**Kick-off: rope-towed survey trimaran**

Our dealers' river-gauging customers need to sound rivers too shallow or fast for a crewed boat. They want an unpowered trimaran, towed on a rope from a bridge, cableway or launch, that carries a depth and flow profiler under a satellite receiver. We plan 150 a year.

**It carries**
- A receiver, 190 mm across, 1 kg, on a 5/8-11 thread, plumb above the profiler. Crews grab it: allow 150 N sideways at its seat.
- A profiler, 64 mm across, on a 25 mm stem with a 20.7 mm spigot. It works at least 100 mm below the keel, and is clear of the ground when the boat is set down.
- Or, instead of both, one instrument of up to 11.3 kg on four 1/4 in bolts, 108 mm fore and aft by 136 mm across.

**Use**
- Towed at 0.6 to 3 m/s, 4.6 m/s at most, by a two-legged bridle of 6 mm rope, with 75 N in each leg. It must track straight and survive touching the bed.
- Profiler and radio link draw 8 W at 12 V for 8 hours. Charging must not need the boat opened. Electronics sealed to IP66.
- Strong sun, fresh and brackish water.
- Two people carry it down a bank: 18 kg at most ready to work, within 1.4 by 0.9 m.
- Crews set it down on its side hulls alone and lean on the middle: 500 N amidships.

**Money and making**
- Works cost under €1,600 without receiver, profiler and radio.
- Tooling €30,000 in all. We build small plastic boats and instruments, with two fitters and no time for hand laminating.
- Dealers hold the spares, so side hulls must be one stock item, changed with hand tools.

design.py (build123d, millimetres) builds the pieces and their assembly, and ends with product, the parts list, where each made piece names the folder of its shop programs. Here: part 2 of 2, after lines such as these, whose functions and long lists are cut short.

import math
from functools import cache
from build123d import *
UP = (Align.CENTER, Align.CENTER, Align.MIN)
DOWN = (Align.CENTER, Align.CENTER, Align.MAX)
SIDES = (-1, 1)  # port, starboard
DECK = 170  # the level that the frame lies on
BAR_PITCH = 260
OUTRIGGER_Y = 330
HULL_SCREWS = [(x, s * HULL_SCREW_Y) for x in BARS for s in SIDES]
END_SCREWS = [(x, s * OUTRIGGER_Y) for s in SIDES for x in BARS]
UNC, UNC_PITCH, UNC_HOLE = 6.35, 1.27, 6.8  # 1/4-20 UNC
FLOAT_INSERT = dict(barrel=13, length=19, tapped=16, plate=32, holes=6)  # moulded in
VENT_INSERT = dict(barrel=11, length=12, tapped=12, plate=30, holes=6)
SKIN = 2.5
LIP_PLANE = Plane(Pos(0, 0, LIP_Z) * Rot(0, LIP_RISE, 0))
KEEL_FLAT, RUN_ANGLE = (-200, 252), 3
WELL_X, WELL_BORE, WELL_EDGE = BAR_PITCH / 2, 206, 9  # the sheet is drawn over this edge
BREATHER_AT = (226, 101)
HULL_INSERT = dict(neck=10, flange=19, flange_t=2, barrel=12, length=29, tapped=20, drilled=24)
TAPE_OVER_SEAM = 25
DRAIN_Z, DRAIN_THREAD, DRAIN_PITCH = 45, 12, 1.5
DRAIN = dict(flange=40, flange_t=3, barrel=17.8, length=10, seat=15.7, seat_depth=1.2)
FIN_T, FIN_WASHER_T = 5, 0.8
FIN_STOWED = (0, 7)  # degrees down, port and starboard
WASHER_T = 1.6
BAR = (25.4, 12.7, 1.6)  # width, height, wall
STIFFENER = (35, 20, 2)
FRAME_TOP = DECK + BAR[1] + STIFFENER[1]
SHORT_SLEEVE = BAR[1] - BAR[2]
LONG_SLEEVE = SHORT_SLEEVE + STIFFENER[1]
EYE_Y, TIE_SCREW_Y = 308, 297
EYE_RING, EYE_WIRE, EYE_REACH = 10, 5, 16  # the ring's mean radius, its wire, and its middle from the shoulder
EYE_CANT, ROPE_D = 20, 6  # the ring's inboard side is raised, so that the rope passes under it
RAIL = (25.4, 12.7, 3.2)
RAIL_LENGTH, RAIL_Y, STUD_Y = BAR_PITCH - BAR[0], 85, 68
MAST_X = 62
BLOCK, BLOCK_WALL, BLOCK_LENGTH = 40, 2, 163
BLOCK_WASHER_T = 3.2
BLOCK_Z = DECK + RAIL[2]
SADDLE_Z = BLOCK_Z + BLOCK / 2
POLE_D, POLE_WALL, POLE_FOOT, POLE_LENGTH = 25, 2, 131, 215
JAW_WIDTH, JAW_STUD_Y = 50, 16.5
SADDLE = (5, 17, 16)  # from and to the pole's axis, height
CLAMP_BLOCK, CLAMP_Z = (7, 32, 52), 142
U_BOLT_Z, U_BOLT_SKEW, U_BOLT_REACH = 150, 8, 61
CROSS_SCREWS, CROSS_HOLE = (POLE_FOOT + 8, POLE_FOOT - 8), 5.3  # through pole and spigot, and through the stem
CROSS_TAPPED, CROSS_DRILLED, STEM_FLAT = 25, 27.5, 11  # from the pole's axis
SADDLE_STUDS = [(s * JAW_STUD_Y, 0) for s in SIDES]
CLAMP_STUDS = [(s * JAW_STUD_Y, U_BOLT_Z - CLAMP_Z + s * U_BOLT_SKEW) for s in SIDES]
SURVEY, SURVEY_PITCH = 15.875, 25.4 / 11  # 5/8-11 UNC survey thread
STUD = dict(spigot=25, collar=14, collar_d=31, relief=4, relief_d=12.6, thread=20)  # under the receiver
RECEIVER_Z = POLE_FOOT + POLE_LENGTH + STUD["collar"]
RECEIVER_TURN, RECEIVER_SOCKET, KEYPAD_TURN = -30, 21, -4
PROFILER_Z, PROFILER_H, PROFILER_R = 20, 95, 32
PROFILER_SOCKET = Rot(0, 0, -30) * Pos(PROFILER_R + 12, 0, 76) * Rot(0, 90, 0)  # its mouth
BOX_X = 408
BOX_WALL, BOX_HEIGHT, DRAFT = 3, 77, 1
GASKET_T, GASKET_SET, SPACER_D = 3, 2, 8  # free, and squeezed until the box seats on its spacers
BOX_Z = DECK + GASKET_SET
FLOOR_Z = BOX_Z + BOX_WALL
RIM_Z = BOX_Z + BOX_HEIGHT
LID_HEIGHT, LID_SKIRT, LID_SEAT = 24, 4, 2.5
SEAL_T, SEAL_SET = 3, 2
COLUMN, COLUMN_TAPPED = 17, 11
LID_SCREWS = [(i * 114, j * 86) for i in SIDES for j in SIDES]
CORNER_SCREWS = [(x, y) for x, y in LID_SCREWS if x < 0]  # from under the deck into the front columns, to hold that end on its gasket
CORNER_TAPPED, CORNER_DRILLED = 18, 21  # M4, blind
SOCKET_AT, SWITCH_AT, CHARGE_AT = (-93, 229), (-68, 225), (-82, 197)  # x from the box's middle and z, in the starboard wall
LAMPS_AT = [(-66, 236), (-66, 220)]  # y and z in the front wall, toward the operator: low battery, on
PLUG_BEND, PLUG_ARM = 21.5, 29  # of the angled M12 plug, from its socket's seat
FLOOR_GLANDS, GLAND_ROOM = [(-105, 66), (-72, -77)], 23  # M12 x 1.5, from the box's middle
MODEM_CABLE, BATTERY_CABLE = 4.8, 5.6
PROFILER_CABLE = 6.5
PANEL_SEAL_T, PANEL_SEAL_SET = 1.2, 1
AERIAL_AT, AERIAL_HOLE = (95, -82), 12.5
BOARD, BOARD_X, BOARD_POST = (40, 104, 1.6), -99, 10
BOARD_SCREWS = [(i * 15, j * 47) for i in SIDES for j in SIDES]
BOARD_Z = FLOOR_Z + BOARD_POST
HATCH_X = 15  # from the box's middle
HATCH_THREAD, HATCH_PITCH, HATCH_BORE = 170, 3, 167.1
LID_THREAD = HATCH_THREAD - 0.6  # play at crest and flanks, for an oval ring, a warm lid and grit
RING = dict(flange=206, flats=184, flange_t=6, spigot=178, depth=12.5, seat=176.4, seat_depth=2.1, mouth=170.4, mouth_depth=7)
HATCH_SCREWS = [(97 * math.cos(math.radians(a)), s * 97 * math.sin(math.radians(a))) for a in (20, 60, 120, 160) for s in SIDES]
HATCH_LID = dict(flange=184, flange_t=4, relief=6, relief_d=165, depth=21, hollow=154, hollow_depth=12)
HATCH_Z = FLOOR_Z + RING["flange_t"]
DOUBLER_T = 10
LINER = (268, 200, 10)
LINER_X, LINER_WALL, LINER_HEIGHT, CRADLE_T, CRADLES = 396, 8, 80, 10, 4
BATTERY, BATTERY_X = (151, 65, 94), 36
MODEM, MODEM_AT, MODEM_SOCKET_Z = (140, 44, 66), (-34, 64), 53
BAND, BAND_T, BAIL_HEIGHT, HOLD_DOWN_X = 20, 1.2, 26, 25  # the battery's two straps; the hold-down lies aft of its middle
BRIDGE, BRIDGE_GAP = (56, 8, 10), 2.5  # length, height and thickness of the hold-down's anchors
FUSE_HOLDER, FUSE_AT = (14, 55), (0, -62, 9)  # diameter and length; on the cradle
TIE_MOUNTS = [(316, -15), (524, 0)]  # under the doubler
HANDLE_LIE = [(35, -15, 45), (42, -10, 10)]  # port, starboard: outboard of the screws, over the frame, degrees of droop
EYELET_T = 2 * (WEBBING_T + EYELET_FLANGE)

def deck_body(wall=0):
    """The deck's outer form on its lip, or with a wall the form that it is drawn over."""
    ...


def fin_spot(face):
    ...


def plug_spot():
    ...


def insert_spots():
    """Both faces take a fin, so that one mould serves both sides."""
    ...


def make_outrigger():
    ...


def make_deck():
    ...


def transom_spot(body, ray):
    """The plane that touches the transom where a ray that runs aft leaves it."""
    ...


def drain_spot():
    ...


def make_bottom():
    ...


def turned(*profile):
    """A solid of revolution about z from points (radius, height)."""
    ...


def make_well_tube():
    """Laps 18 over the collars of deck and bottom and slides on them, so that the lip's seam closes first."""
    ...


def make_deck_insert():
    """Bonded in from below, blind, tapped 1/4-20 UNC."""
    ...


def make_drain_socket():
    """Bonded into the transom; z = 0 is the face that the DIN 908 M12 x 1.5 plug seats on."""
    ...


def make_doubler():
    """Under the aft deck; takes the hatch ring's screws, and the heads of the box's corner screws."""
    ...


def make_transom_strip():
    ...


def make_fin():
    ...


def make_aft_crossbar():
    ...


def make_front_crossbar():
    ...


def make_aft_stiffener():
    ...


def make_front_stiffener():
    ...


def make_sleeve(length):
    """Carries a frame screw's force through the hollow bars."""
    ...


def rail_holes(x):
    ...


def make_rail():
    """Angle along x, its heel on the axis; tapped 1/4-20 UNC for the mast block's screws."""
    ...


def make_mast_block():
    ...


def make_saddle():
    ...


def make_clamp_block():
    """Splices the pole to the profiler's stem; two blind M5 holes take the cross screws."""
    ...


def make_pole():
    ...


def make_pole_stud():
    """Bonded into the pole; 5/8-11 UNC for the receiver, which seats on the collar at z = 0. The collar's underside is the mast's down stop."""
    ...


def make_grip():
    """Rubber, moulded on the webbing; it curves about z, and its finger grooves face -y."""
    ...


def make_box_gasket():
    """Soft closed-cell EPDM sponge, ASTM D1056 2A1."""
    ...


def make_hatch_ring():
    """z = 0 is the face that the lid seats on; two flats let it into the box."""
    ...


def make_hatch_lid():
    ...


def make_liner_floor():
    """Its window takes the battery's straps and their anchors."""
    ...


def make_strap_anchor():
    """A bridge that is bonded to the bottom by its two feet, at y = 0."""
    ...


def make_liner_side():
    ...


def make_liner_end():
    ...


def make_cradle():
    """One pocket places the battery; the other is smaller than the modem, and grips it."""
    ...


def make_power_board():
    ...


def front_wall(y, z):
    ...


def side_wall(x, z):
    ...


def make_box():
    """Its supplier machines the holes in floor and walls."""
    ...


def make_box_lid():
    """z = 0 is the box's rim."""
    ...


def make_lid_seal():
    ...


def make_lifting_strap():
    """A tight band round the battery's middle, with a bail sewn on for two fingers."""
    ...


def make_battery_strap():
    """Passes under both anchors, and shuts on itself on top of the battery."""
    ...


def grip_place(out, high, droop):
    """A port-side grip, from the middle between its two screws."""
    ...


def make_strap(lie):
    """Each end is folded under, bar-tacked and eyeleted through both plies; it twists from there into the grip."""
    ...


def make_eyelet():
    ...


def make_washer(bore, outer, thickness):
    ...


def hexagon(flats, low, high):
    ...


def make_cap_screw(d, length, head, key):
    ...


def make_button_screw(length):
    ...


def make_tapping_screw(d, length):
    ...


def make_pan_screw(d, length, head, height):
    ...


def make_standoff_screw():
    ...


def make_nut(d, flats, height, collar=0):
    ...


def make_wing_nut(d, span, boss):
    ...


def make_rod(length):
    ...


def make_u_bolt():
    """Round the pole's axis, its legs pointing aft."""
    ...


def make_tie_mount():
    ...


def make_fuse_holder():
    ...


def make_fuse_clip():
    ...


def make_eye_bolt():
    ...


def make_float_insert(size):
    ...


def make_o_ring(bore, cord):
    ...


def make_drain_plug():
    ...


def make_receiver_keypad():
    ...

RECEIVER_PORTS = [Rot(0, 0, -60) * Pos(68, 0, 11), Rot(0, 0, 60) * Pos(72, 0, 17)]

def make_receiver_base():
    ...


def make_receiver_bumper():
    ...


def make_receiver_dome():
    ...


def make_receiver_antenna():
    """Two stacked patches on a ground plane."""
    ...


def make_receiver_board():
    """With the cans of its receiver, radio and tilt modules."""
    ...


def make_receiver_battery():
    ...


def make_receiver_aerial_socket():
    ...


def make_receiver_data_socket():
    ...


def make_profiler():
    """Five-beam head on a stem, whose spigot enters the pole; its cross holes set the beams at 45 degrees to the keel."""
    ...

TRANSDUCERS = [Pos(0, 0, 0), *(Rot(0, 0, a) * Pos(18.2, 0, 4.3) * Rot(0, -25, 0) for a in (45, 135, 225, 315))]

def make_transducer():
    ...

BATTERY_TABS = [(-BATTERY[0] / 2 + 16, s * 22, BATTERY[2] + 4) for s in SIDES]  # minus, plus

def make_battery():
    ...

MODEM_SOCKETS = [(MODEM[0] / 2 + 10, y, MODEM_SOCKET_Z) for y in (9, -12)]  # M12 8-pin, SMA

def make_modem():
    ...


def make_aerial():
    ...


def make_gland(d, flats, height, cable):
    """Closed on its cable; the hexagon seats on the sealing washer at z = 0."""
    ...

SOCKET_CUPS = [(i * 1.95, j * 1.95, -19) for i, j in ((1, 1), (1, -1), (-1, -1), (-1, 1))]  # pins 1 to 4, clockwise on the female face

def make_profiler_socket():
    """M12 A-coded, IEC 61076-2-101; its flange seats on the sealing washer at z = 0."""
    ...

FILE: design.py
def make_profiler_plug():
    """Screwed home in its socket, whose seat is z = 0; the cable leaves along x."""
    with BuildPart() as plug:
        add(turned((0, 4.5), (4.35, 4.5), (4.35, -4.5), (6, -4.5), (6, 4), (10, 4), (10, 9.5), (9.5, 9.5), (9.5, PLUG_BEND + 9.5), (0, PLUG_BEND + 9.5)))
        fillet(plug.edges().sort_by(Axis.Z)[-1], 4)
        with Locations((0, 0, 4)), PolarLocations(10.3, 18):  # the ring's grip
            Cylinder(0.7, 5.5, align=UP, mode=Mode.SUBTRACT)
        with Locations(Pos(0, 0, PLUG_BEND) * Rot(0, 90, 0)):
            add(turned((0, 0), (8.7, 0), (8.7, PLUG_ARM - 10), (8, PLUG_ARM - 10), (8, PLUG_ARM - 2), (6, PLUG_ARM), (0, PLUG_ARM)))
    return plug.part


CHARGE_TAGS = [(0, y, -18.5) for y in (0, -4)]  # centre pin, sleeve


def make_charge_socket():
    """For a 5.5 x 2.5 barrel plug."""
    with BuildPart() as socket:
        add(turned((0, -14), (6, -14), (6, 0), (8, 0), (8, 2), (5, 2), (5, 7), (3.15, 7), (3.15, -3), (1.22, -3), (1.22, 6), (0, 6)))
        with Locations(*CHARGE_TAGS):
            Box(2.2, 0.4, 4.5, align=UP)
    return socket.part


def make_charge_cap():
    with BuildPart() as cap:
        add(turned((5, 2), (7.5, 2), (7.5, 10), (6.5, 11), (0, 11), (0, 8), (5, 8)))
        with PolarLocations(7.8, 12):
            Hole(0.9)
    return cap.part


LAMP_LENGTH = 18


def make_lamp():
    """Its bezel seats on the sealing washer at z = 0."""
    return turned((0, -LAMP_LENGTH), (4, -LAMP_LENGTH), (4, 0), (5, 0), (5, 1), (4.5, 1.5), (2.5, 1.5), (1.6, 2.5), (0, 2.5))


def make_breather():
    """Air passes the windows under its cap and a membrane over its bore."""
    with BuildPart() as vent:
        add(turned((0, -10), (6, -10), (6, 0), (8, 0), (8, 6.5), (7, 7.5), (0, 7.5)))
        add(hexagon(17, 0, 3))
        with Locations((0, 0, 2.5)):
            Cylinder(3.5, 12.5, align=DOWN, mode=Mode.SUBTRACT)
        with Locations((0, 0, 4.2)), PolarLocations(6, 6):
            Box(5, 3, 1.4, mode=Mode.SUBTRACT)
    return vent.part


def make_switch():
    """The case seats on its sealing washer behind the panel at z = 0, so that water in the bush's thread stays outside."""
    with BuildPart() as switch:
        Box(29, 17.5, 20, align=DOWN)
        Cylinder(6, 12, align=UP)
        with Locations((0, 0, 12)):
            Hole(4.35, 9)
        with Locations(*SWITCH_TABS):
            Box(0.8, 6.3, 8, align=UP)
    return switch.part


SWITCH_TABS = [(-9.5, 0, -28), (0, 0, -28)]


def make_switch_lever():
    with BuildPart() as lever:
        Sphere(4.3)
        Cone(2, 3, 21, align=UP)
        fillet(lever.edges().sort_by(Axis.Z)[-1], 2)
    return lever.part


if __name__ == "__main__":
    AFT, FORWARD = Rot(0, 90, 0), Rot(0, -90, 0)  # these turn a fastener's axis
    floats = [Pos(0, s * OUTRIGGER_Y, 0) for s in SIDES]
    pivots = [place * fin_spot(-s).location for place, s in zip(floats, SIDES)]  # z points inboard
    fins = [pivot * Pos(0, 0, WASHER_T + FIN_T / 2) * Rot(90 - 90 * s, 0, 0) * Rot(0, 0, down) for pivot, s, down in zip(pivots, SIDES, FIN_STOWED)]
    plugs = [place * plug_spot().location for place in floats]
    handles = [Pos(BAR_PITCH / 2, s * OUTRIGGER_Y, FRAME_TOP) * Rot(0, 0, 90 + 90 * s) for s in SIDES]
    eyes = [Pos(0, s * EYE_Y, DECK + BAR[1] / 2) for s in SIDES]
    eye_seats = [place * Pos(-BAR[0] / 2, 0, 0) * Rot(-s * EYE_CANT, 0, 0) for place, s in zip(eyes, SIDES)]
    saddle_studs = [Pos(MAST_X, y, SADDLE_Z + z) * AFT for y, z in SADDLE_STUDS]
    clamp_studs = [Pos(MAST_X, y, CLAMP_Z + z) * AFT for y, z in CLAMP_STUDS]
    cross_screws = [Pos(MAST_X - x, 0, z) * FORWARD for x, z in zip((POLE_D / 2, STEM_FLAT + 1), CROSS_SCREWS)]
    nut_seats = [p * Pos(0, 0, BLOCK / 2) for p in saddle_studs] + [p * Pos(0, 0, CLAMP_BLOCK[1]) for p in clamp_studs]
    receiver = Pos(MAST_X, 0, RECEIVER_Z) * Rot(0, 0, RECEIVER_TURN)
    profiler = Pos(MAST_X, 0, PROFILER_Z)
    transom = transom_spot(deck_body(), Axis(LIP_PLANE.offset(TAPE_OVER_SEAM).origin, LIP_PLANE.x_dir)).location
    drain = drain_spot().location * Pos(0, 0, DRAIN["flange_t"])
    box = Pos(BOX_X, 0, BOX_Z)
    spacers = [*((HATCH_X + x, y) for x, y in HATCH_SCREWS), *CORNER_SCREWS]
    hatch = Pos(BOX_X + HATCH_X, 0, HATCH_Z)
    board = Pos(BOX_X + BOARD_X, 0, BOARD_Z)
    on_seal, under = Pos(0, 0, PANEL_SEAL_SET), Pos(0, 0, -PANEL_SEAL_SET)
    socket, charge = (box * side_wall(*spot).location * on_seal for spot in (SOCKET_AT, CHARGE_AT))
    profiler_plug = socket * Rot(0, 0, -90)
    lamps = [box * front_wall(*spot).location * on_seal for spot in LAMPS_AT]
    breather = Pos(*BREATHER_AT, DECK) * on_seal
    floor_glands = [box * Pos(x, y, BOX_WALL) * on_seal for x, y in FLOOR_GLANDS]
    switch_nut = box * side_wall(*SWITCH_AT).location
    switch_seat = switch_nut * Pos(0, 0, -BOX_WALL)
    switch = switch_seat * under
    lever = switch * Pos(0, 0, 7.8)
    aerial = box * Pos(*AERIAL_AT, BOX_WALL) * on_seal
    block_studs = [Pos(MAST_X, s * STUD_Y, BLOCK_Z + BLOCK_WALL) for s in SIDES]
    lid_posts = [Pos(BOX_X + x, y, RIM_Z) for x, y in LID_SCREWS]
    liner = Pos(KEEL_FLAT[1], 0, SKIN) * Rot(0, -RUN_ANGLE, 0) * Pos(LINER_X - KEEL_FLAT[1], 0, LINER[2])  # on the liner's floor
    battery = liner * Pos(BATTERY_X, 0, 0)
    modem = liner * Pos(*MODEM_AT, 0)
    fuse = liner * Pos(0, 0, CRADLES * CRADLE_T) * Pos(FUSE_AT)
    mounts = [modem * Pos(20, 14, MODEM[2]), *(Pos(x, y, DECK - SKIN - DOUBLER_T) * Rot(180, 0, 90) for x, y in TIE_MOUNTS)]

    outrigger, fin, rail, grip, deck_insert = make_outrigger(), make_fin(), make_rail(), make_grip(), make_deck_insert()
    blind_insert, short_screw, nylon_washer = make_float_insert(FLOAT_INSERT), make_button_screw(19.05), make_washer(6.6, 18, WASHER_T)
    spring_washer, panel_nut, gland_nut = make_washer(6.5, 12.4, WASHER_T), make_nut(12, 14, 2.5), make_nut(12, 18, 5)

    assembly = Compound(children=[
        Pos(0, 0, 0) * make_bottom(),  # Bottom-1
        Pos(0, 0, 0) * make_deck(),  # Deck-1
        Pos(WELL_X, 0, DECK / 2) * make_well_tube(),  # Well tube-1
        *[Pos(x, y, DECK) * deck_insert for x, y in HULL_SCREWS],  # Deck insert
        Pos(BOX_X, 0, DECK - SKIN - DOUBLER_T) * make_doubler(),  # Doubler-1
        transom * make_transom_strip(),  # Transom strip-1
        drain * make_drain_socket(),  # Drain socket-1
        drain * Pos(0, 0, -DRAIN["seat_depth"] / 2) * make_o_ring(DRAIN_THREAD, 1.5),  # Drain O-ring-1
        drain * make_drain_plug(),  # Drain plug-1
        *[place * outrigger for place in floats],  # Outrigger
        *[place * spot.location * blind_insert for place in floats for spot in insert_spots()],  # Blind insert
        *[place * make_float_insert(VENT_INSERT) for place in plugs],  # Vent insert
        *[place * nylon_washer for place in plugs],  # Vent washer
        *[place * Pos(0, 0, WASHER_T) * make_button_screw(12.7) for place in plugs],  # Vent screw
        *[place * nylon_washer for place in pivots],  # Friction washer
        *[place * fin for place in fins],  # Fin
        *[place * Pos(0, 0, WASHER_T + FIN_T) * make_washer(6.6, 16, FIN_WASHER_T) for place in pivots],  # Fin washer
        *[place * Pos(0, 0, WASHER_T + FIN_T + FIN_WASHER_T) * spring_washer for place in pivots],  # Spring washer
        *[place * Pos(0, 0, 2 * WASHER_T + FIN_T + FIN_WASHER_T) * short_screw for place in pivots],  # Fin screw
        Pos(0, 0, DECK) * make_front_crossbar(),  # Front crossbar-1
        Pos(BAR_PITCH, 0, DECK) * make_aft_crossbar(),  # Aft crossbar-1
        *[Pos(BAR_PITCH / 2, s * RAIL_Y, DECK) * Rot(0, 0, 90 + 90 * s) * rail for s in SIDES],  # Rail
        Pos(0, 0, DECK + BAR[1]) * make_front_stiffener(),  # Front stiffener-1
        Pos(BAR_PITCH, 0, DECK + BAR[1]) * make_aft_stiffener(),  # Aft stiffener-1
        *[Pos(x, y, DECK + BAR[2]) * make_sleeve(SHORT_SLEEVE) for x, y in HULL_SCREWS],  # Short sleeve
        *[Pos(x, y, DECK + BAR[2]) * make_sleeve(LONG_SLEEVE) for x, y in END_SCREWS],  # Long sleeve
        *[Pos(0, s * TIE_SCREW_Y, FRAME_TOP) * make_tapping_screw(2.9, 25) for s in SIDES],  # Tie screw
        *[Pos(x, y, DECK + BAR[1] + STIFFENER[2]) * make_button_screw(31.75) for x, y in HULL_SCREWS],  # Hull screw
        *[place * FORWARD * make_eye_bolt() for place in eye_seats],  # Bridle eye
        *[place * Pos(BAR[0] / 2, 0, 0) * AFT * Rot(0, 0, 30) * make_nut(UNC, 11.1, 8, 2.5) for place in eyes],  # Lock nut
        handles[0] * make_strap(HANDLE_LIE[0]),  # Port strap-1
        handles[1] * make_strap(HANDLE_LIE[1]),  # Starboard strap-1
        *[place * grip_place(*lie) * grip for place, lie in zip(handles, HANDLE_LIE)],  # Grip
        *[Pos(x, y, FRAME_TOP) * make_eyelet() for x, y in END_SCREWS],  # Eyelet
        *[Pos(x, y, FRAME_TOP + EYELET_T) * make_washer(6.6, 20, WASHER_T) for x, y in END_SCREWS],  # Fender washer
        *[Pos(x, y, FRAME_TOP + EYELET_T + WASHER_T) * make_cap_screw(UNC, 50.8, 9.5, 4.76) for x, y in END_SCREWS],  # End screw
        Pos(MAST_X, 0, BLOCK_Z) * make_mast_block(),  # Mast block-1
        *[Pos(MAST_X, s * STUD_Y, DECK) * Rot(180, 0, 0) * short_screw for s in SIDES],  # Block screw
        *[place * make_washer(6.8, 25.4, BLOCK_WASHER_T) for place in block_studs],  # Block washer
        *[place * Pos(0, 0, BLOCK_WASHER_T) * spring_washer for place in block_studs],  # Block spring washer
        *[place * Pos(0, 0, BLOCK_WASHER_T + WASHER_T) * Rot(0, 0, 105) * make_wing_nut(UNC, 28, 12.5) for place in block_studs],  # Block wing nut
        Pos(MAST_X, 0, SADDLE_Z) * make_saddle(),  # Saddle-1
        *[place * Pos(0, 0, 50 - SADDLE[1]) * make_rod(50) for place in saddle_studs],  # Saddle stud
        Pos(MAST_X, 0, POLE_FOOT) * make_pole(),  # Pole-1
        Pos(MAST_X, 0, RECEIVER_Z) * make_pole_stud(),  # Pole stud-1
        Pos(MAST_X, 0, CLAMP_Z) * make_clamp_block(),  # Clamp block-1
        Pos(MAST_X, 0, U_BOLT_Z) * make_u_bolt(),  # U-bolt-1
        *[place * make_cap_screw(5, 35, 8.5, 4) for place in cross_screws],  # Cross screw
        cross_screws[1] * Pos(0, 0, -1) * make_washer(5.3, 10, 1),  # Stem washer-1
        *[place * make_washer(5.3, 10, 1) for place in nut_seats],  # Stud washer
        nut_seats[0] * Pos(0, 0, 1) * make_washer(5.1, 9.2, 1.2),  # Saddle spring washer-1
        nut_seats[0] * Pos(0, 0, 2.2) * Rot(0, 0, 150) * make_wing_nut(5, 22, 10),  # Saddle wing nut-1
        *[place * Pos(0, 0, 1) * make_nut(5, 8, 6.2, 1.5) for place in nut_seats[1:]],  # Stud nut
        profiler * make_profiler(),  # Profiler-1
        *[profiler * place * make_transducer() for place in TRANSDUCERS],  # Transducer
        receiver * make_receiver_base(),  # Receiver base-1
        receiver * make_receiver_bumper(),  # Receiver bumper-1
        receiver * make_receiver_dome(),  # Receiver dome-1
        receiver * Rot(0, 0, KEYPAD_TURN) * make_receiver_keypad(),  # Receiver keypad-1
        receiver * make_receiver_antenna(),  # Receiver antenna-1
        receiver * make_receiver_board(),  # Receiver board-1
        receiver * make_receiver_battery(),  # Receiver battery-1
        receiver * RECEIVER_PORTS[0] * make_receiver_aerial_socket(),  # Receiver aerial socket-1
        receiver * RECEIVER_PORTS[1] * make_receiver_data_socket(),  # Receiver data socket-1
        Pos(BOX_X, 0, DECK) * make_box_gasket(),  # Box gasket-1
        *[Pos(BOX_X + x, y, DECK) * make_washer(4.3, SPACER_D, GASKET_SET) for x, y in spacers],  # Gasket spacer
        box * make_box(),  # Box-1
        *[Pos(BOX_X + x, y, DECK - SKIN - DOUBLER_T) * Rot(180, 0, 0) * make_pan_screw(4, 30, 8, 3.1) for x, y in CORNER_SCREWS],  # Corner screw
        Pos(BOX_X, 0, RIM_Z + SEAL_SET - SEAL_T) * make_lid_seal(),  # Lid seal-1
        Pos(BOX_X, 0, RIM_Z) * make_box_lid(),  # Box lid-1
        *[place * Pos(0, 0, LID_HEIGHT - LID_SEAT) * make_pan_screw(4, 30, 8, 3.1) for place in lid_posts],  # Lid screw
        hatch * make_hatch_ring(),  # Hatch ring-1
        *[hatch * Pos(x, y, 0) * make_tapping_screw(4.2, 22) for x, y in HATCH_SCREWS],  # Ring screw
        hatch * Pos(0, 0, -RING["seat_depth"] / 2) * make_o_ring(HATCH_THREAD, 2.5),  # Hatch O-ring-1
        hatch * make_hatch_lid(),  # Hatch lid-1
        board * make_power_board(),  # Power board-1
        *[board * Pos(x, y, -BOARD_POST) * make_nut(3, 5.5, BOARD_POST) for x, y in BOARD_SCREWS],  # Standoff
        *[box * Pos(BOARD_X + x, y, 0) * Rot(180, 0, 0) * make_standoff_screw() for x, y in BOARD_SCREWS],  # Standoff screw
        *[board * Pos(x, y, BOARD[2]) * make_pan_screw(3, 6, 5.6, 2.4) for x, y in BOARD_SCREWS],  # Board screw
        *[place * under * make_washer(12.2, 15, PANEL_SEAL_T) for place in (*floor_glands, aerial, switch_seat, charge, breather)],  # Panel seal
        floor_glands[0] * make_gland(12, 15, 20, MODEM_CABLE),  # Modem gland-1
        floor_glands[1] * make_gland(12, 15, 20, BATTERY_CABLE),  # Supply gland-1
        *[place * under * Pos(0, 0, -BOX_WALL - 5) * gland_nut for place in floor_glands],  # Floor gland nut
        breather * make_breather(),  # Breather-1
        breather * under * Pos(0, 0, -SKIN - 5) * gland_nut,  # Breather nut-1
        socket * under * make_washer(16.2, 19, PANEL_SEAL_T),  # Socket seal-1
        socket * make_profiler_socket(),  # Profiler socket-1
        socket * under * Pos(0, 0, -BOX_WALL - 3) * make_nut(16, 19, 3),  # Socket nut-1
        profiler_plug * make_profiler_plug(),  # Profiler plug-1
        charge * make_charge_socket(),  # Charge socket-1
        charge * under * Pos(0, 0, -BOX_WALL - 2.5) * panel_nut,  # Charge nut-1
        charge * make_charge_cap(),  # Charge cap-1
        *[place * under * make_washer(8.2, 10.5, PANEL_SEAL_T) for place in lamps],  # Lamp seal
        lamps[0] * make_lamp(),  # Low lamp-1
        lamps[1] * make_lamp(),  # On lamp-1
        *[place * under * Pos(0, 0, -BOX_WALL - 2) * make_nut(8, 10, 2) for place in lamps],  # Lamp nut
        switch * make_switch(),  # Switch-1
        lever * Rot(0, -13, 0) * make_switch_lever(),  # Switch lever-1
        switch_nut * panel_nut,  # Switch nut-1
        aerial * make_aerial(),  # Aerial-1
        aerial * under * Pos(0, 0, DECK - SKIN - DOUBLER_T - FLOOR_Z - 2.5) * panel_nut,  # Aerial nut-1
        liner * Pos(0, 0, -LINER[2]) * make_liner_floor(),  # Liner floor-1
        *[liner * Pos(0, s * LINER[1] / 2, LINER_HEIGHT / 2) * Rot(90 * s, 0, 0) * make_liner_side() for s in SIDES],  # Liner side
        *[liner * Pos(s * LINER[0] / 2, 0, LINER_HEIGHT / 2) * Rot(0, -90 * s, 0) * make_liner_end() for s in SIDES],  # Liner end
        *[liner * Pos(0, 0, k * CRADLE_T) * make_cradle() for k in range(CRADLES)],  # Cradle
        battery * make_battery(),  # Battery-1
        battery * make_lifting_strap(),  # Lifting strap-1
        battery * Pos(HOLD_DOWN_X, 0, 0) * make_battery_strap(),  # Battery strap-1
        *[battery * Pos(HOLD_DOWN_X, s * (BATTERY[1] - BRIDGE[2]) / 2, -LINER[2]) * Rot(90, 0, 0) * make_strap_anchor() for s in SIDES],  # Strap anchor
        modem * make_modem(),  # Modem-1
        fuse * make_fuse_clip(),  # Fuse clip-1
        fuse * make_fuse_holder(),  # Fuse holder-1
        *[place * make_tie_mount() for place in mounts],  # Tie mount
    ])

    def at(place, *offset):
        return [round(v, 3) for v in (place * Pos(*offset or (0, 0, 0))).position]

    def way(place, *direction):
        return [round(v, 5) for v in (place * Pos(*direction or (0, 0, 1))).position - place.position]

    def copies(name, *numbers):
        return [f"{name}-{k}" for k in (numbers if len(numbers) > 1 else range(1, numbers[0] + 1))]

    def put(names, direction=(0, 0, 1), travel=60):
        return {"put": [names] if isinstance(names, str) else names, "from": list(direction), "travel": travel}

    def thread(male, d, pitch, start, end):
        start, end = ([0, 0, p] if isinstance(p, (int, float)) else p for p in (start, end))
        return {"male": male, "d": d, "pitch": pitch, "from": start, "to": end}

    def made(material, finish, *names, **more):
        return {name: {"folder": name.lower().replace(" ", "_"), "material": material, "finish": finish, **more} for name in names}

    def bought(name, grams, *threads, material="stainless steel 316", finish="stainless steel"):
        return {"bought": name, "material": material, "finish": finish, "grams": grams, **({"threads": list(threads)} if threads else {})}

    def rope(d, *points):
        return {"d": d, "finish": "#8fd8d0 fabric", "through": [["boat", list(point), heading] for point, heading in points]}

    def spliced_eye(k, lead):
        """The rope's loop round a bridle eye's wire, and the splice that runs on from its throat."""
        wire, turn = eye_wires[k], (EYE_WIRE + ROPE_D) / 2 + 0.1
        loop = [(at(wire, 0, 0, turn), way(wire, -1, 0, 0)), (at(wire, -turn, 0, 0), way(wire, *DOWNWARD)), (at(wire, 0, 0, -turn), way(wire, *X))]
        end = at(Pos(throats[k]), *(40 * Vector(lead).normalized()))
        return [rope(ROPE_D, (throats[k], [-v for v in lead]), *loop, (throats[k], lead)), rope(1.5 * ROPE_D, (throats[k], lead), (end, lead))]

    def unc(male, end):
        return thread(male, UNC, UNC_PITCH, 0, end)

    def jaw_threads(size, studs):
        return [thread(False, 5, 0.8, [-size[0], y, z], [-size[1], y, z]) for y, z in studs]

    def outrigger_steps(k):
        n, inboard = k + 1, way(pivots[k])
        return [
            {"put": [f"Outrigger-{n}", *copies("Blind insert", *range(4 * k + 1, 4 * k + 5)), f"Vent insert-{n}"]},  # it leaves the mould with its inserts shut in the wall
            *(put(f"{name}-{n}", way(plugs[k]), 30) for name in ("Vent washer", "Vent screw")),
            *(put(f"{name}-{n}", inboard, 30) for name in ("Friction washer", "Fin", "Fin washer", "Spring washer", "Fin screw")),
        ]

    def panel_steps(place, seal, part, nut):
        return [put(seal, way(place), 30), put(part, way(place), 40), put(nut, way(place, *DOWNWARD), 25)]

    GNSS = "GNSS smart antenna, 190 x 90, with its own 7.4 V pack, protection and radio"
    PROFILER = "five-beam acoustic Doppler profiler 12 V 3 W, with cross-drilled stem and sealed M12 socket"
    SWITCH = "toggle switch M12, on-off, SPST, 10 A 250 V, sealed"
    STRAP = "polyester webbing 25 mm, 310 long, ends doubled and bar-tacked, with two spur eyelets"
    BOX_LID = "lid of the junction box 250 x 194 x 101, IP66, with its foamed-in seal"
    BUTTON = "button head socket screw 1/4-20 UNC x "
    STRAPS = ["Port strap-1", "Starboard strap-1"]
    RECEIVER_PARTS = {  # grams, material, finish
        "base": (270, "aluminium A380", "#8a8482 paint"), "bumper": (90, "rubber", "#2c3038 rubber"), "dome": (100, "ASA", "white plastic"),
        "keypad": (5, "PC", "#2a2024 plastic"), "antenna": (250, "FR4", "copper"), "board": (150, "FR4", "green plastic"), "battery": (110, "ABS", "black plastic"),
        "aerial socket": (14, "brass", "chrome"), "data socket": (4, "brass", "chrome"),
    }
    X, DOWNWARD = (1, 0, 0), (0, 0, -1)
    KNOT = (-485, 209, 260)  # where the bridle's legs meet the tow line
    RECEIVER = [f"Receiver {part}-1" for part in RECEIVER_PARTS]
    HEAD = ["Profiler-1", *copies("Transducer", 5)]
    CLAMP_WASHERS, CLAMP_NUTS = copies("Stud washer", 3, 4), copies("Stud nut", 2, 3)
    LEADS = [[-0.65, 0.75, 0.12], [0.05, -1, -0.3]]  # the way that each leg leaves its eye
    eye_wires = [seat * Pos(-EYE_REACH, 0, 0) * Rot(0, 0, 180 + s * 55) * Pos(EYE_RING, 0, 0) for seat, s in zip(eye_seats, SIDES)]  # where the rope bears; x points out of the ring
    throats = [at(wire, 22, 0, 5) for wire in eye_wires]
    CROSSBARS = ["Front crossbar-1", "Aft crossbar-1"]
    MAST_RANGE = [BLOCK_Z + BLOCK - POLE_FOOT - POLE_LENGTH, BLOCK_Z - CLAMP_Z - CLAMP_BLOCK[2] / 2]

    def battery_tab(pole):
        return {"on": "Battery-1", "by": "spade 4.8", "at": at(battery * Pos(BATTERY_TABS[pole]), 3, 0, 0), "out": way(battery, -1, 0, 0)}

    def serial_cores(amps):
        return [["LOAD", "1", "1", "red", amps], ["DATA_UP", "2", "2", "white", 0.01], ["GND", "3", "3", "black", amps], ["DATA_DOWN", "4", "4", "green", 0.01]]

    def soldered(copy, place, tags):
        return {"on": copy, "by": "solder", "at": at(place, *(sum(v) / len(tags) for v in zip(*tags))), "out": way(place, *DOWNWARD), "pins": {str(k): at(place, *tag) for k, tag in enumerate(tags, 1)}}

    def lamp_leads(copy, place):
        return {"on": copy, "by": "lead", "at": at(place, 0, 0, -LAMP_LENGTH), "out": way(place, *DOWNWARD), "row": way(place, 0, 1, 0), "pitch": 3.2}

    product = {
        "name": "Rope-towed survey trimaran",
        "yearly": 150,
        "pieces": {
            **made("ASA", "#e02a18 plastic", "Bottom", "Deck"),
            **made("ABS", "#c01c14 paint", "Well tube"),
            **made("ABS", "white plastic", "Doubler", "Strap anchor"),
            **made("stainless steel 316", "stainless steel", "Deck insert", threads=[unc(False, -HULL_INSERT["tapped"])]),
            **made("stainless steel 316", "black paint", "Drain socket", threads=[thread(False, DRAIN_THREAD, DRAIN_PITCH, -DRAIN["seat_depth"], -DRAIN["flange_t"] - DRAIN["length"])]),
            **made("PET", "#c8ccd4 plastic", "Transom strip"),
            **made("HDPE", "#ff6414 plastic", "Outrigger"),
            **made("acetal (POM)", "black plastic", "Fin"),
            **made("aluminium 6063-T6", "aluminium", "Front crossbar", "Aft crossbar", "Front stiffener", "Aft stiffener", "Short sleeve", "Long sleeve", "Mast block"),
            **made("aluminium 6063-T6", "aluminium", "Rail", threads=[thread(False, UNC, UNC_PITCH, [x, y, 0], [x, y, RAIL[2]]) for x, y in rail_holes(WELL_X - MAST_X)]),

            **made("aluminium 6061-T6", "aluminium", "Clamp block", threads=[thread(False, 5, 0.8, [POLE_D / 2, 0, z - CLAMP_Z], [CROSS_TAPPED, 0, z - CLAMP_Z]) for z in CROSS_SCREWS]),
            **made("aluminium 6061-T6", "aluminium", "Saddle", threads=jaw_threads(SADDLE, SADDLE_STUDS)),
            **made("aluminium 6063-T6", "#f8d820 paint", "Pole"),
            **made("stainless steel 316", "#f8d820 paint", "Pole stud", threads=[thread(True, SURVEY, SURVEY_PITCH, STUD["relief"], STUD["thread"])]),
            **made("rubber EPDM", "black rubber", "Grip"),
            **made("foam", "black foam", "Box gasket"),
            **made("ABS", "white plastic", "Hatch ring", threads=[thread(False, HATCH_THREAD, HATCH_PITCH, -RING["mouth_depth"], -RING["flange_t"] - RING["depth"])]),
            **made("ABS", "white plastic", "Hatch lid", threads=[thread(True, LID_THREAD, HATCH_PITCH, -RING["seat_depth"] - HATCH_LID["relief"], -HATCH_LID["depth"])]),
            **made("foam", "#e4e4e0 foam", "Liner side", "Liner end"),
            **made("foam", "#78b8e8 foam", "Liner floor", "Cradle"),
            **made("FR4", "green plastic", "Power board"),
            "Blind insert": bought("mould-in insert 1/4-20 UNC, blind, on a perforated 32 mm plate", 21, unc(False, -FLOAT_INSERT["tapped"])),
            "Vent insert": bought("mould-in insert 1/4-20 UNC, open, on a perforated 30 mm plate", 11, unc(False, -VENT_INSERT["tapped"])),
            "Vent washer": bought("nylon sealing washer 1/4 in, 18 x 1.6", 0.4, material="PA6", finish="grey plastic"),
            "Friction washer": bought("nylon washer 1/4 in, 18 x 1.6", 0.4, material="PA6", finish="black plastic"),
            "Fin washer": bought("flat washer 1/4 in, 16 x 0.8", 1),
            **dict.fromkeys(("Spring washer", "Block spring washer"), bought("spring lock washer 1/4 in", 1)),
            "Saddle spring washer": bought("spring lock washer M5", 0.4),
            "Block washer": bought("thick fender washer 1/4 x 1 x 1/8 in", 12),
            "Fender washer": bought("fender washer 1/4 in, 20 x 1.6", 3.5),
            "Vent screw": bought(BUTTON + "1/2 in", 4, unc(True, -12.7)),
            "Fin screw": bought(BUTTON + "3/4 in, with locking patch", 5.5, unc(True, -19.05)),
            "Block screw": bought(BUTTON + "3/4 in", 5.5, unc(True, -19.05)),
            "Hull screw": bought(BUTTON + "1 1/4 in, with locking patch", 8, unc(True, -31.75)),
            "End screw": bought("socket cap screw 1/4-20 UNC x 2 in, with locking patch", 14, unc(True, -50.8)),
            "Bridle eye": bought("shoulder eye bolt 1/4-20 UNC x 1 5/8 in", 23, unc(True, -41)),
            "Lock nut": bought("nylon-insert lock nut 1/4-20 UNC", 4, unc(False, 8)),
            "Block wing nut": bought("wing nut 1/4-20 UNC, span 28", 7, unc(False, 6.5)),
            "Saddle wing nut": bought("wing nut, American form, M5, span 22", 4, thread(False, 5, 0.8, 0, 6.5)),
            **{name: {"bought": size, "finish": "stainless steel"} for name, size in {
                "Saddle stud": "ROD M5x50", "Stud washer": "ISO7089 M5", "Stud nut": "ISO7040 M5",
                "Cross screw": "ISO4762 M5x35", "Stem washer": "ISO7089 M5", "Lid screw": "ISO7045 M4x30", "Ring screw": "TAPPING 4.2x22", "Corner screw": "ISO7045 M4x30",
                "Standoff screw": "ISO10642 M3x8", "Board screw": "ISO7045 M3x6"}.items()},
            "Tie screw": {"bought": "TAPPING 2.9x25", "material": "stainless steel 304", "finish": "#4a4038 paint"},
            "U-bolt": bought("U-bolt pipe clip M5, 37 centres, 76 long", 26, *(thread(True, 5, 0.8, [U_BOLT_REACH, s * JAW_STUD_Y, s * U_BOLT_SKEW], [20, s * JAW_STUD_Y, s * U_BOLT_SKEW]) for s in SIDES)),
            "Tie mount": bought("self-adhesive tie mount 19 x 19", 0.8, material="ABS", finish="black plastic"),
            "Box": bought("junction box 250 x 194 x 101, IP66, with M4 brass inserts, holes machined to order", 360, *(thread(False, 4, 0.7, [x, y, BOX_HEIGHT], [x, y, BOX_HEIGHT - COLUMN_TAPPED]) for x, y in LID_SCREWS),
                          *(thread(False, 4, 0.7, [x, y, 0], [x, y, CORNER_TAPPED]) for x, y in CORNER_SCREWS), material="ASA", finish="#d8dce6 plastic"),
            "Box lid": bought(BOX_LID, 240, material="ASA", finish="#d8dce6 plastic"),
            "Lid seal": bought(BOX_LID, 2, material="foam", finish="black foam"),
            "Gasket spacer": bought("round spacer M4 x 2, bore 4.3, outside 8, nylon", 0.1, material="PA6", finish="white plastic"),
            "Standoff": bought("brass hexagon spacer M3 x 10, tapped through", 1.8, thread(False, 3, 0.5, 0, BOARD_POST), material="brass", finish="brass"),
            "Hatch O-ring": {"bought": "ORING 170x2.5", "material": "silicone"},  # 40 Shore A and greased, so that a hand shuts the lid
            "Drain O-ring": {"bought": "ORING 12x1.5"},
            "Drain plug": bought("screw plug DIN908 M12x1.5, stainless, hexagon socket 6", 13.4, thread(True, DRAIN_THREAD, DRAIN_PITCH, 0, -12), finish="blackened steel"),
            **{name[:-2]: bought(STRAP, 12, material="webbing", finish="black fabric") for name in STRAPS},
            "Eyelet": bought(STRAP, 2, material="brass", finish="nickel plated"),
            "Profiler": bought(PROFILER, 750, material="acetal (POM)", finish="#20242c plastic"),
            "Transducer": bought(PROFILER, 3, material="ceramic", finish="#a03020 plastic"),
            **{f"Receiver {part}": bought(GNSS, grams, *[thread(False, SURVEY, SURVEY_PITCH, 0, RECEIVER_SOCKET)] * (part == "base"), material=material, finish=finish) for part, (grams, material, finish) in RECEIVER_PARTS.items()},
            "Panel seal": bought("EPDM sealing washer M12", 0.1, material="rubber EPDM", finish="black rubber"),
            "Socket seal": bought("EPDM sealing washer M16", 0.1, material="rubber EPDM", finish="black rubber"),
            "Lamp seal": bought("EPDM sealing washer M8", 0.1, material="rubber EPDM", finish="black rubber"),
            **{name: bought(f"long-thread nylon gland M12 x 1.5, closed on a {d} mm cable, IP68", 4, thread(True, 12, 1.5, 0, -12), material="PA6", finish="light grey plastic")
               for name, d in (("Modem gland", MODEM_CABLE), ("Supply gland", BATTERY_CABLE))},
            **dict.fromkeys(("Floor gland nut", "Breather nut"), bought("gland locknut M12 x 1.5, nylon", 1, thread(False, 12, 1.5, 0, 5), material="PA6", finish="light grey plastic")),
            "Breather": bought("screw-in membrane vent M12 x 1.5, IP68", 3, thread(True, 12, 1.5, 0, -10), material="PA6", finish="black plastic"),
            "Profiler socket": bought("circular connector M12 A, 4 pins, panel, front mount, 250 V, 4 A", 21, thread(True, 16, 1.5, 0, -15), thread(False, 12, 1, 4, -5), material="brass", finish="nickel plated"),
            "Socket nut": bought("panel nut M16 x 1.5, 19 across flats", 2.8, thread(False, 16, 1.5, 0, 3), material="brass", finish="nickel plated"),
            "Profiler plug": bought("angled M12 A plug, 4 pins, 4 A, IP67, moulded on the profiler's lead", 23, thread(True, 12, 1, 4, -4.5), material="PA6", finish="black plastic"),
            "Charge socket": bought("sealed DC barrel socket, panel 5.5 x 2.5, M12, 24 V 5 A, IP68", 5, thread(True, 12, 1, 0, -14), thread(True, 10, 1, 2, 7), material="PA6", finish="black plastic"),
            "Charge cap": bought("sealing screw cap M10 x 1 of the barrel socket", 1, thread(False, 10, 1, 2, 8), material="PA6", finish="black plastic"),
            **{name: bought(f"panel indicator lamp 8 mm, LED, 12 V DC, {colour}, IP67", 4.5, thread(True, 8, 0.75, 0, -16), material="PC", finish=f"{colour} plastic") for name, colour in (("Low lamp", "red"), ("On lamp", "green"))},
            "Lamp nut": bought("panel nut M8 x 0.75, 10 across flats", 0.6, thread(False, 8, 0.75, 0, 2), material="brass", finish="nickel plated"),
            "Switch": bought(SWITCH, 20, thread(True, 12, 1, 0, 12), material="brass", finish="black plastic"),
            "Switch lever": bought(SWITCH, 5.5, material="brass", finish="chrome"),
            **dict.fromkeys(("Switch nut", "Aerial nut", "Charge nut"), bought("panel nut M12 x 1, 14 across flats", 1.2, thread(False, 12, 1, 0, 2.5), material="brass", finish="nickel plated")),
            "Aerial": bought("stub antenna 2.4 GHz, M12 x 1 stud, SMA socket", 45, thread(True, 12, 1, 0, -21), material="brass", finish="black plastic"),
            "Fuse holder": bought("in-line fuse holder with leads and a 4 A slow 3AG fuse", 12, material="PA6", finish="yellow plastic"),
            "Fuse clip": bought("self-adhesive nylon clip 14 mm", 2, material="PA6", finish="black plastic"),
            "Battery": bought("sealed lead-acid battery 12 V 7.2 Ah, 151 x 65 x 94", 2500, material="ABS", finish="black plastic"),
            "Battery strap": bought("hook-and-loop strap 20 x 400", 7, material="webbing", finish="black fabric") | {"flexible": True},
            "Lifting strap": bought("battery lifting strap, polyester webbing 20 mm, with a sewn bail", 8, material="webbing", finish="red fabric") | {"flexible": True},
            "Modem": bought("radio modem 2.4 GHz, RS-232, 12 V 5 W", 420, material="aluminium 6063-T6", finish="aluminium"),
        },
        "bodies": {"boat": ["Bottom-1"], "port fin": ["Fin-1"], "starboard fin": ["Fin-2"], "hatch lid": ["Hatch lid-1"], "switch lever": ["Switch lever-1"],
                   "mast": ["Pole-1", "Pole stud-1", "Clamp block-1", "U-bolt-1", *copies("Cross screw", 2), "Stem washer-1", *CLAMP_WASHERS, *CLAMP_NUTS, *HEAD, *RECEIVER]},
        "joins": [  # the outriggers' inserts are moulded in, and held by their shape
            *([a, b, "glue"] for a, b in [("Deck-1", "Bottom-1"), ("Well tube-1", "Bottom-1"), ("Drain socket-1", "Bottom-1"), ("Pole stud-1", "Pole-1"), ("Liner floor-1", "Bottom-1"), ("Tie mount-1", "Modem-1"), ("Tie mount-2", "Doubler-1"), ("Tie mount-3", "Doubler-1")]),
            *([f"Cradle-{k + 1}", f"Cradle-{k}", "glue"] for k in range(1, CRADLES)),
            *([name, "Deck-1", "glue"] for name in ["Well tube-1", "Doubler-1", "Transom strip-1", *copies("Deck insert", 4)]),
            *([name, "Liner floor-1", "glue"] for name in ["Cradle-1", *copies("Liner side", 2), *copies("Liner end", 2)]),  # contact cement on EVA foam
            ["Fuse clip-1", f"Cradle-{CRADLES}", "glue"],
            ["Fuse clip-1", "Fuse holder-1", "clamp"],
            ["Hatch ring-1", "Box-1", "glue"],  # the screws hold it; ring and screws are only bedded in sealant
            *([f"Short sleeve-{k + 1}", CROSSBARS[k // 2], "glue"] for k in range(4)),
            *([f"Long sleeve-{k + 1}", CROSSBARS[k % 2], "glue"] for k in range(4)),
            *([name, "Saddle-1", "glue"] for name in copies("Saddle stud", 2)),  # threadlocker
            *([f"Block screw-{n}", f"Rail-{n}", "glue"] for n in (1, 2)),  # threadlocker: they stand as studs
            *([name, "Clamp block-1", "glue"] for name in copies("Cross screw", 2)),  # threadlocker
            *([name, "Bottom-1", "glue"] for name in copies("Strap anchor", 2)),
            *([f"Grip-{k + 1}", name, "overmould"] for k, name in enumerate(STRAPS)),
            ["U-bolt-1", "Pole-1", "clamp"],  # it draws the pole into the clamp block's seat
            *([rail, bar, "weld"] for rail in copies("Rail", 2) for bar in CROSSBARS),  # TIG fillets; anodised before anything is fitted
            *(["Battery strap-1", name, "tie"] for name in ["Battery-1", *copies("Strap anchor", 2)]),
            ["Lifting strap-1", "Battery-1", "tie"],
            ["Modem-1", "Cradle-1", "press"],  # wedged by hand in all four layers
        ],
        "joints": [
            *({"name": name, "type": "hinge", "on": "boat", "moves": name, "at": at(fins[k]), "axis": way(fins[k]), "holds_by": [f"Friction washer-{k + 1}", f"Fin-{k + 1}"], "lifted": True}
              for k, name in enumerate(("port fin", "starboard fin"))),  # the screw, at 1.2 N m, gives about 2.4 N m of friction
            # The wing nut frees the pole to set the head's draught; it can then be turned a little too
            {"name": "mast", "type": "slide", "on": "boat", "moves": "mast", "at": [MAST_X, 0, SADDLE_Z], "axis": [0, 0, 1], "range": MAST_RANGE, "holds_by": ["Saddle-1", "Pole-1"], "lifted": True},
            {"name": "hatch", "type": "screw", "on": "boat", "moves": "hatch lid", "at": at(hatch), "axis": [0, 0, 1], "pitch": HATCH_PITCH, "range": [0, 2160], "comes_out": True},  # the box's lid comes off first
            {"name": "switch", "type": "hinge", "on": "boat", "moves": "switch lever", "at": at(lever), "axis": way(lever, 0, 1, 0), "range": [0, 26], "holds_by": ["Switch-1", "Switch lever-1"]},
        ],
        "stops": [{"joint": "mast", "at": end, "between": [name, "Mast block-1"]} for end, name in zip(MAST_RANGE, ("Pole stud-1", "Clamp block-1"))],
        "drives": [],  # it is towed; fins and mast are set by hand
        "tools": [{"on": "Rail-1", "at": [WELL_X, 0, DECK], "payload_kg": 11.3}],  # a large profiler on the rails' four plain holes, in place of the mast
        # Supply: one 12 V rail from the 7.2 Ah battery, 0.7 A, through the 4 A fuse in its plus lead, the board's 2 A fuse, the toggle switch and a reverse diode.
        # The board lights the red lamp (J5, 15 mA) under 11.6 V, and under 10.9 V cuts off the LOAD rail, which feeds the green lamp (J5, 15 mA) and both instruments.
        # The cut-off rides through dips of some milliseconds, so that a shorted lead blows the 2 A fuse.
        # Profiler, 0.25 A: board J3, through the M12 socket. Modem, 0.42 A: board J4, through a floor gland. Their RS-232 lines meet on the board.
        # A 1.5 A charger feeds the battery in place, by the barrel socket, J6 and both fuses. The receiver runs on its own pack. There are no motors, brakes or encoders.
        "harnesses": [
            {"name": "Profiler lead", "after": "Profiler plug-1",
             "ends": {"head": {"on": "Profiler-1", "by": "M12 8", "at": at(profiler * PROFILER_SOCKET), "out": way(profiler * PROFILER_SOCKET)},
                      "box": {"on": "Profiler socket-1", "drawn": "Profiler plug-1", "by": "M12 4", "at": at(profiler_plug, PLUG_ARM, 0, PLUG_BEND), "out": way(profiler_plug, *X)}},
             "runs": [["head", 480, [178, -58, 86], [208, -20, 62], [188, 22, 60], [148, 34, 98], [150, 40, 150], [170, 52, 198], [208, 80, 226], [250, 114, 231], "box"]],
             "cables": [{"kind": "4x0.25 PUR cable", "d": PROFILER_CABLE, "from": "head", "to": "box", "cores": serial_cores(0.25)}]},
            {"name": "Socket leads", "after": "Board screw-1",
             "ends": {"board": {"board": "Power board-1", "ref": "J3"}, "socket": soldered("Profiler socket-1", socket, SOCKET_CUPS)},
             "runs": [["board", 70, [311, 52, 225], "socket"]],
             "wires": [[net, f"board.{a}", f"socket.{b}", f"AWG24 {colour}", amps] for net, a, b, colour, amps in serial_cores(0.25)]},
            {"name": "Charge leads", "after": "Board screw-1",
             "ends": {"board": {"board": "Power board-1", "ref": "J6"}, "socket": soldered("Charge socket-1", charge, CHARGE_TAGS)},
             "runs": [["board", 65, [323, 46, 211], [325, 62, 200], "socket"]],
             "wires": [["FUSED", "board.1", "socket.1", "AWG22 red", 1.5], ["GND", "board.2", "socket.2", "AWG22 black", 1.5]]},
            {"name": "Lamp leads", "after": "Board screw-1",
             "ends": {"board": {"board": "Power board-1", "ref": "J5"}, "low": lamp_leads("Low lamp-1", lamps[0]), "on": lamp_leads("On lamp-1", lamps[1])},
             "runs": [["board", 80, [312, -46, 226], [316, -60, 236], "low"], ["board", 65, [314, -50, 212], [316, -62, 220], "on"]],
             "wires": [["LOW_LAMP", "board.1", "low.1", "AWG24 red", 0.015], ["GND", "board.2", "low.2", "AWG24 black", 0.015],
                       ["LOAD", "board.3", "on.1", "AWG24 red", 0.015], ["GND", "board.4", "on.2", "AWG24 black", 0.015]]},
            {"name": "Switch leads", "after": "Board screw-1",
             "ends": {"board": {"board": "Power board-1", "ref": "J2"},
                      "switch": {"on": "Switch-1", "by": "spade 6.3", "at": at(switch, -4.75, 0, -25), "out": way(switch, *DOWNWARD), "row": way(switch, *X), "pitch": 9.5}},
             "runs": [["board", 60, [326, 34, 220], "switch"]],
             "wires": [["FUSED", "board.1", "switch.1", "AWG18 red", 0.7], ["SWITCHED", "board.3", "switch.2", "AWG18 yellow", 0.7]]},
            {"name": "Modem lead", "after": "@deck",
             "ends": {"board": {"board": "Power board-1", "ref": "J4", "fitted_in_place": True},
                      "modem": {"on": "Modem-1", "by": "M12 8", "at": at(modem, *MODEM_SOCKETS[0]), "out": way(modem, *X)}},
             "holds": {"gland": {"by": "Modem gland-1", "at": at(floor_glands[0], 0, 0, 4), "along": list(DOWNWARD)},
                       "tie": {"tie": "Tie mount-1", "at": at(mounts[0], 0, 0, 8), "along": way(mounts[0], *X)}},
             "runs": [["board", 94, [302, 46, 227], "gland", 145, [319, 72, 112], "tie", 195, [474, 78, 122], [507, 74, 100], "modem"]],
             "cables": [{"kind": "4x0.25 cable", "d": MODEM_CABLE, "from": "board", "to": "modem", "cores": serial_cores(0.42)}]},
            {"name": "Aerial lead", "after": "Battery strap-1",
             "ends": {"modem": {"on": "Modem-1", "by": "SMA", "at": at(modem, *MODEM_SOCKETS[1]), "out": way(modem, *X)},
                      "aerial": {"on": "Aerial-1", "by": "SMA", "at": at(aerial, 0, 0, -26), "out": list(DOWNWARD)}},
             "holds": {"tie": {"tie": "Tie mount-3", "at": at(mounts[2], 0, 0, 7), "along": way(mounts[2], *X)}},
             "runs": [["modem", 145, [489, 52, 92], [514, 38, 135], "tie", 145, [516, -40, 135], [504, -52, 104], [505, -76, 104], "aerial"]],
             "cables": [{"kind": "RG174 coax", "d": 2.8, "from": "modem", "to": "aerial"}]},
            {"name": "Battery lead", "after": "Battery strap-1",
             "ends": {"board": {"board": "Power board-1", "ref": "J1", "fitted_in_place": True},
                      "fork": {"by": "strip", "at": at(mounts[1], -25, 0, 8), "along": way(mounts[1], -1, 0, 0)},
                      "fuse": {"on": "Fuse holder-1", "by": "lead", "at": at(fuse, FUSE_HOLDER[1] / 2, 0, 0), "out": way(fuse, *X)},  # butt-spliced to the red core
                      "minus": battery_tab(0)},
             "holds": {"gland": {"by": "Supply gland-1", "at": at(floor_glands[1], 0, 0, 4), "along": list(DOWNWARD)},
                       "tie": {"tie": "Tie mount-2", "at": at(mounts[1], 0, 0, 8), "along": way(mounts[1], -1, 0, 0)}},
             "runs": [["board", 100, [326, -52, 226], "gland", 100, [328, -55, 138], "tie", 25, "fork"], ["fork", 115, [328, 26, 140], [336, 0, 126], [340, -20, 116], "minus"],
                      ["fork", 275, [308, 26, 134], [306, -10, 120], [340, -58, 112], [409, -62, 104], [440, -62, 90], "fuse"]],
             "cables": [{"kind": "2x0.75 cable", "d": BATTERY_CABLE, "from": "board", "to": "fork", "cores": [["BAT", "1", "1", "red", 0.7], ["GND", "2", "2", "black", 0.7]]}],
             "wires": [["BAT", "fork.1", "fuse.1", "0.75 mm2 red", 0.7], ["GND", "fork.2", "minus.1", "0.75 mm2 black", 0.7]]},
            {"name": "Fuse lead", "after": "Battery strap-1",
             "ends": {"plus": battery_tab(1), "fuse": {"on": "Fuse holder-1", "by": "lead", "at": at(fuse, -FUSE_HOLDER[1] / 2, 0, 0), "out": way(fuse, -1, 0, 0)}},
             "runs": [["plus", 145, [329, 5, 105], [336, -50, 75], "fuse"]],
             "wires": [["PLUS", "plus.1", "fuse.1", "0.75 mm2 red", 0.7]]},
        ],
        "cables": [  # the bridle: two legs, each spliced round its eye, their knot and the loop for the tow line
            *(part for k, lead in enumerate(LEADS) for part in spliced_eye(k, lead)),
            rope(ROPE_D, (throats[0], LEADS[0]), (KNOT, LEADS[0])),
            rope(ROPE_D, (throats[1], LEADS[1]), ([-44, 205, 171], [-0.1, -1, 0]), ([-80, 112, 174], [-0.7, -1, 0]), ([-208, 52, 173], [-1, 0.22, 0]), ([-372, 120, 195], [-0.8, 0.52, 0.3]), (KNOT, [-0.6, 0.55, 0.6])),
            rope(15, (at(Pos(KNOT), 8, -8, -5), [-0.65, 0.65, 0.4]), (at(Pos(KNOT), -8, 8, 5), [-0.65, 0.65, 0.4])),
            rope(ROPE_D, (KNOT, [-0.9, 0.4, 0.2]), (at(Pos(KNOT), -42, 42, 12), [0.7, 0.7, 0]), (at(Pos(KNOT), 3, 3, 0), [0.4, -0.9, -0.2])),
        ],
        "order": [
            {"put": ["Bottom-1"]},
            *(put(f"Drain {name}-1", way(drain), 30) for name in ("socket", "O-ring", "plug")),
            put("Well tube-1", travel=140),
            *(put(name, travel=140) for name in ["Liner floor-1", *copies("Strap anchor", 2), *copies("Cradle", CRADLES), *copies("Liner side", 2), *copies("Liner end", 2), "Fuse clip-1"]),
            {"put": ["Fuse holder-1"], "path": [way(fuse, 40, 0, 0), [0, 0, 100]]},
            put("Modem-1", way(liner), 140),
            put("Tie mount-1"),
            {"group": "box", "steps": [
                {"put": ["Box-1"]},
                *panel_steps(floor_glands[0], "Panel seal-1", "Modem gland-1", "Floor gland nut-1"),
                *panel_steps(floor_glands[1], "Panel seal-2", "Supply gland-1", "Floor gland nut-2"),
                *panel_steps(charge, "Panel seal-5", "Charge socket-1", "Charge nut-1"),
                put("Charge cap-1", way(charge), 20),
                *panel_steps(socket, "Socket seal-1", "Profiler socket-1", "Socket nut-1"),
                *panel_steps(lamps[0], "Lamp seal-1", "Low lamp-1", "Lamp nut-1"),
                *panel_steps(lamps[1], "Lamp seal-2", "On lamp-1", "Lamp nut-2"),
                {"group": "toggle", "steps": [{"put": ["Switch-1", "Switch lever-1"]}, {"put": ["Panel seal-4"], "path": [way(switch, 0, 0, 13), way(switch, -5, 0, 22)]}]},
                {"put": ["@toggle"], "path": [way(switch, 0, 0, -13), way(switch, 5, 0, -22), [0, 0, 60]]},
                {"put": ["Switch nut-1"], "path": [way(switch, 0, 0, 10), way(switch, -5, 0, 22)]},
                put(copies("Standoff screw", 4), DOWNWARD, 20),
                put(copies("Standoff", 4), travel=100),
            ]},
            {"group": "deck", "steps": [  # fitted out on the bench, while both its sides are open
                {"put": ["Deck-1"]},
                put(copies("Deck insert", 4), DOWNWARD, 70),
                put("Doubler-1", DOWNWARD, 70),
                put(copies("Tie mount", 2, 3), DOWNWARD, 70),
                put("Transom strip-1", X, 20),
                *panel_steps(breather, "Panel seal-6", "Breather-1", "Breather nut-1"),
                put("Box gasket-1"),
                put(copies("Gasket spacer", len(spacers))),
                put("@box"),
                put("Hatch ring-1", travel=110),
                put(copies("Ring screw", 8), travel=110),
                put(copies("Corner screw", 2), DOWNWARD, 70),
                *panel_steps(aerial, "Panel seal-3", "Aerial-1", "Aerial nut-1"),
                put("Power board-1", travel=100),
                put(copies("Board screw", 4), travel=100),
            ]},
            put("@deck", travel=80),
            {"group": "pole", "steps": [{"put": ["Pole-1"]}, put("Pole stud-1")]},
            {"group": "frame", "steps": [
                {"put": ["Front crossbar-1"]},
                put(copies("Rail", 2)),
                put("Aft crossbar-1"),
                put(copies("Short sleeve", 4) + copies("Long sleeve", 4)),
                put(copies("Bridle eye", 2), (-1, 0, 0)),
                put(copies("Lock nut", 2), X, 30),
                put("Front stiffener-1"),
                put(copies("Tie screw", 2)),
                put("Aft stiffener-1"),
                put(copies("Block screw", 2), DOWNWARD),
                put("Mast block-1"),
                put("Saddle-1", (0, -1, 0), 130),
                *({"put": [f"Block {name}-{k + 1}"], "path": [[0, 0, lift], [0, s * 50, 0]]} for name, lift in (("washer", 16), ("spring washer", 13), ("wing nut", 11)) for k, s in enumerate(SIDES)),
                put(copies("Saddle stud", 2), X),
                put("@pole", travel=110),
                put(copies("Stud washer", 2), X, 30),
                put("Saddle spring washer-1", X, 30),
                put(["Saddle wing nut-1", "Stud nut-1"], X, 30),
                put(HEAD, DOWNWARD, 100),
                put("U-bolt-1", (-1, 0, 0), 90),
                put("Clamp block-1", X),
                put("Stem washer-1", (-1, 0, 0), 90),
                put(copies("Cross screw", 2), (-1, 0, 0), 110),
                put(CLAMP_WASHERS, X, 40),
                put(CLAMP_NUTS, X, 40),
            ]},
            put("@frame", travel=260),
            put(copies("Hull screw", 4)),
            put("Profiler plug-1", way(socket), 30),
            *(step for k, name in enumerate(("port outrigger", "starboard outrigger")) for step in ({"group": name, "steps": outrigger_steps(k)}, put("@" + name, DOWNWARD))),
            # Each grip is moulded round its strap, not put on
            *(step for k, name in enumerate(("port handle", "starboard handle")) for step in (
                {"group": name, "steps": [{"put": [STRAPS[k], *copies("Eyelet", 2 * k + 1, 2 * k + 2)]}, put(f"Grip-{k + 1}")]}, put("@" + name))),
            put(copies("Fender washer", 4)),
            put(copies("End screw", 4)),
            put(RECEIVER),
            {"group": "battery", "steps": [{"put": ["Battery-1"]}, {"put": ["Lifting strap-1"], "in_place": "tied"}]},
            put("@battery", way(liner), 260),
            {"put": ["Battery strap-1"], "in_place": "tied"},  # it lies open under its anchors until the battery is in
            put("Hatch O-ring-1", travel=100),
            put("Hatch lid-1", travel=110),
            put(["Box lid-1", "Lid seal-1"]),
            put(copies("Lid screw", 4)),
        ],
        "show": [
            {"move": {"switch": 26}, "seconds": 0.4},
            {"move": {"port fin": 120, "starboard fin": 113, "mast": -70}, "seconds": 2},
            {"light": True, "seconds": 1},
            {"move": {"port fin": 165, "starboard fin": 158}, "seconds": 0.8},
            {"move": {"port fin": 0, "starboard fin": 0, "mast": 0}, "seconds": 2},
        ],
        "spec": {"size": [None, 810, None], "grams": 14500, "volts": 12, "watts": 8, "run_hours": 8, "ip": 66,
                 "loads": [*({"on": f"Bridle eye-{k + 1}", "newtons": 75, "way": [-0.85, -0.5 * s, 0.15], "at": at(eyes[k], -34, 0, 0)} for k, s in enumerate(SIDES)),  # towed at 4.6 m/s
                           {"on": "Mast block-1", "newtons": 111, "way": list(DOWNWARD), "at": [MAST_X, 20, BLOCK_Z + BLOCK]},  # the heaviest instrument
                           {"on": "Pole-1", "newtons": 150, "way": list(X), "at": [MAST_X, 0, POLE_FOOT + POLE_LENGTH]}]},  # a hand on the pole
    }
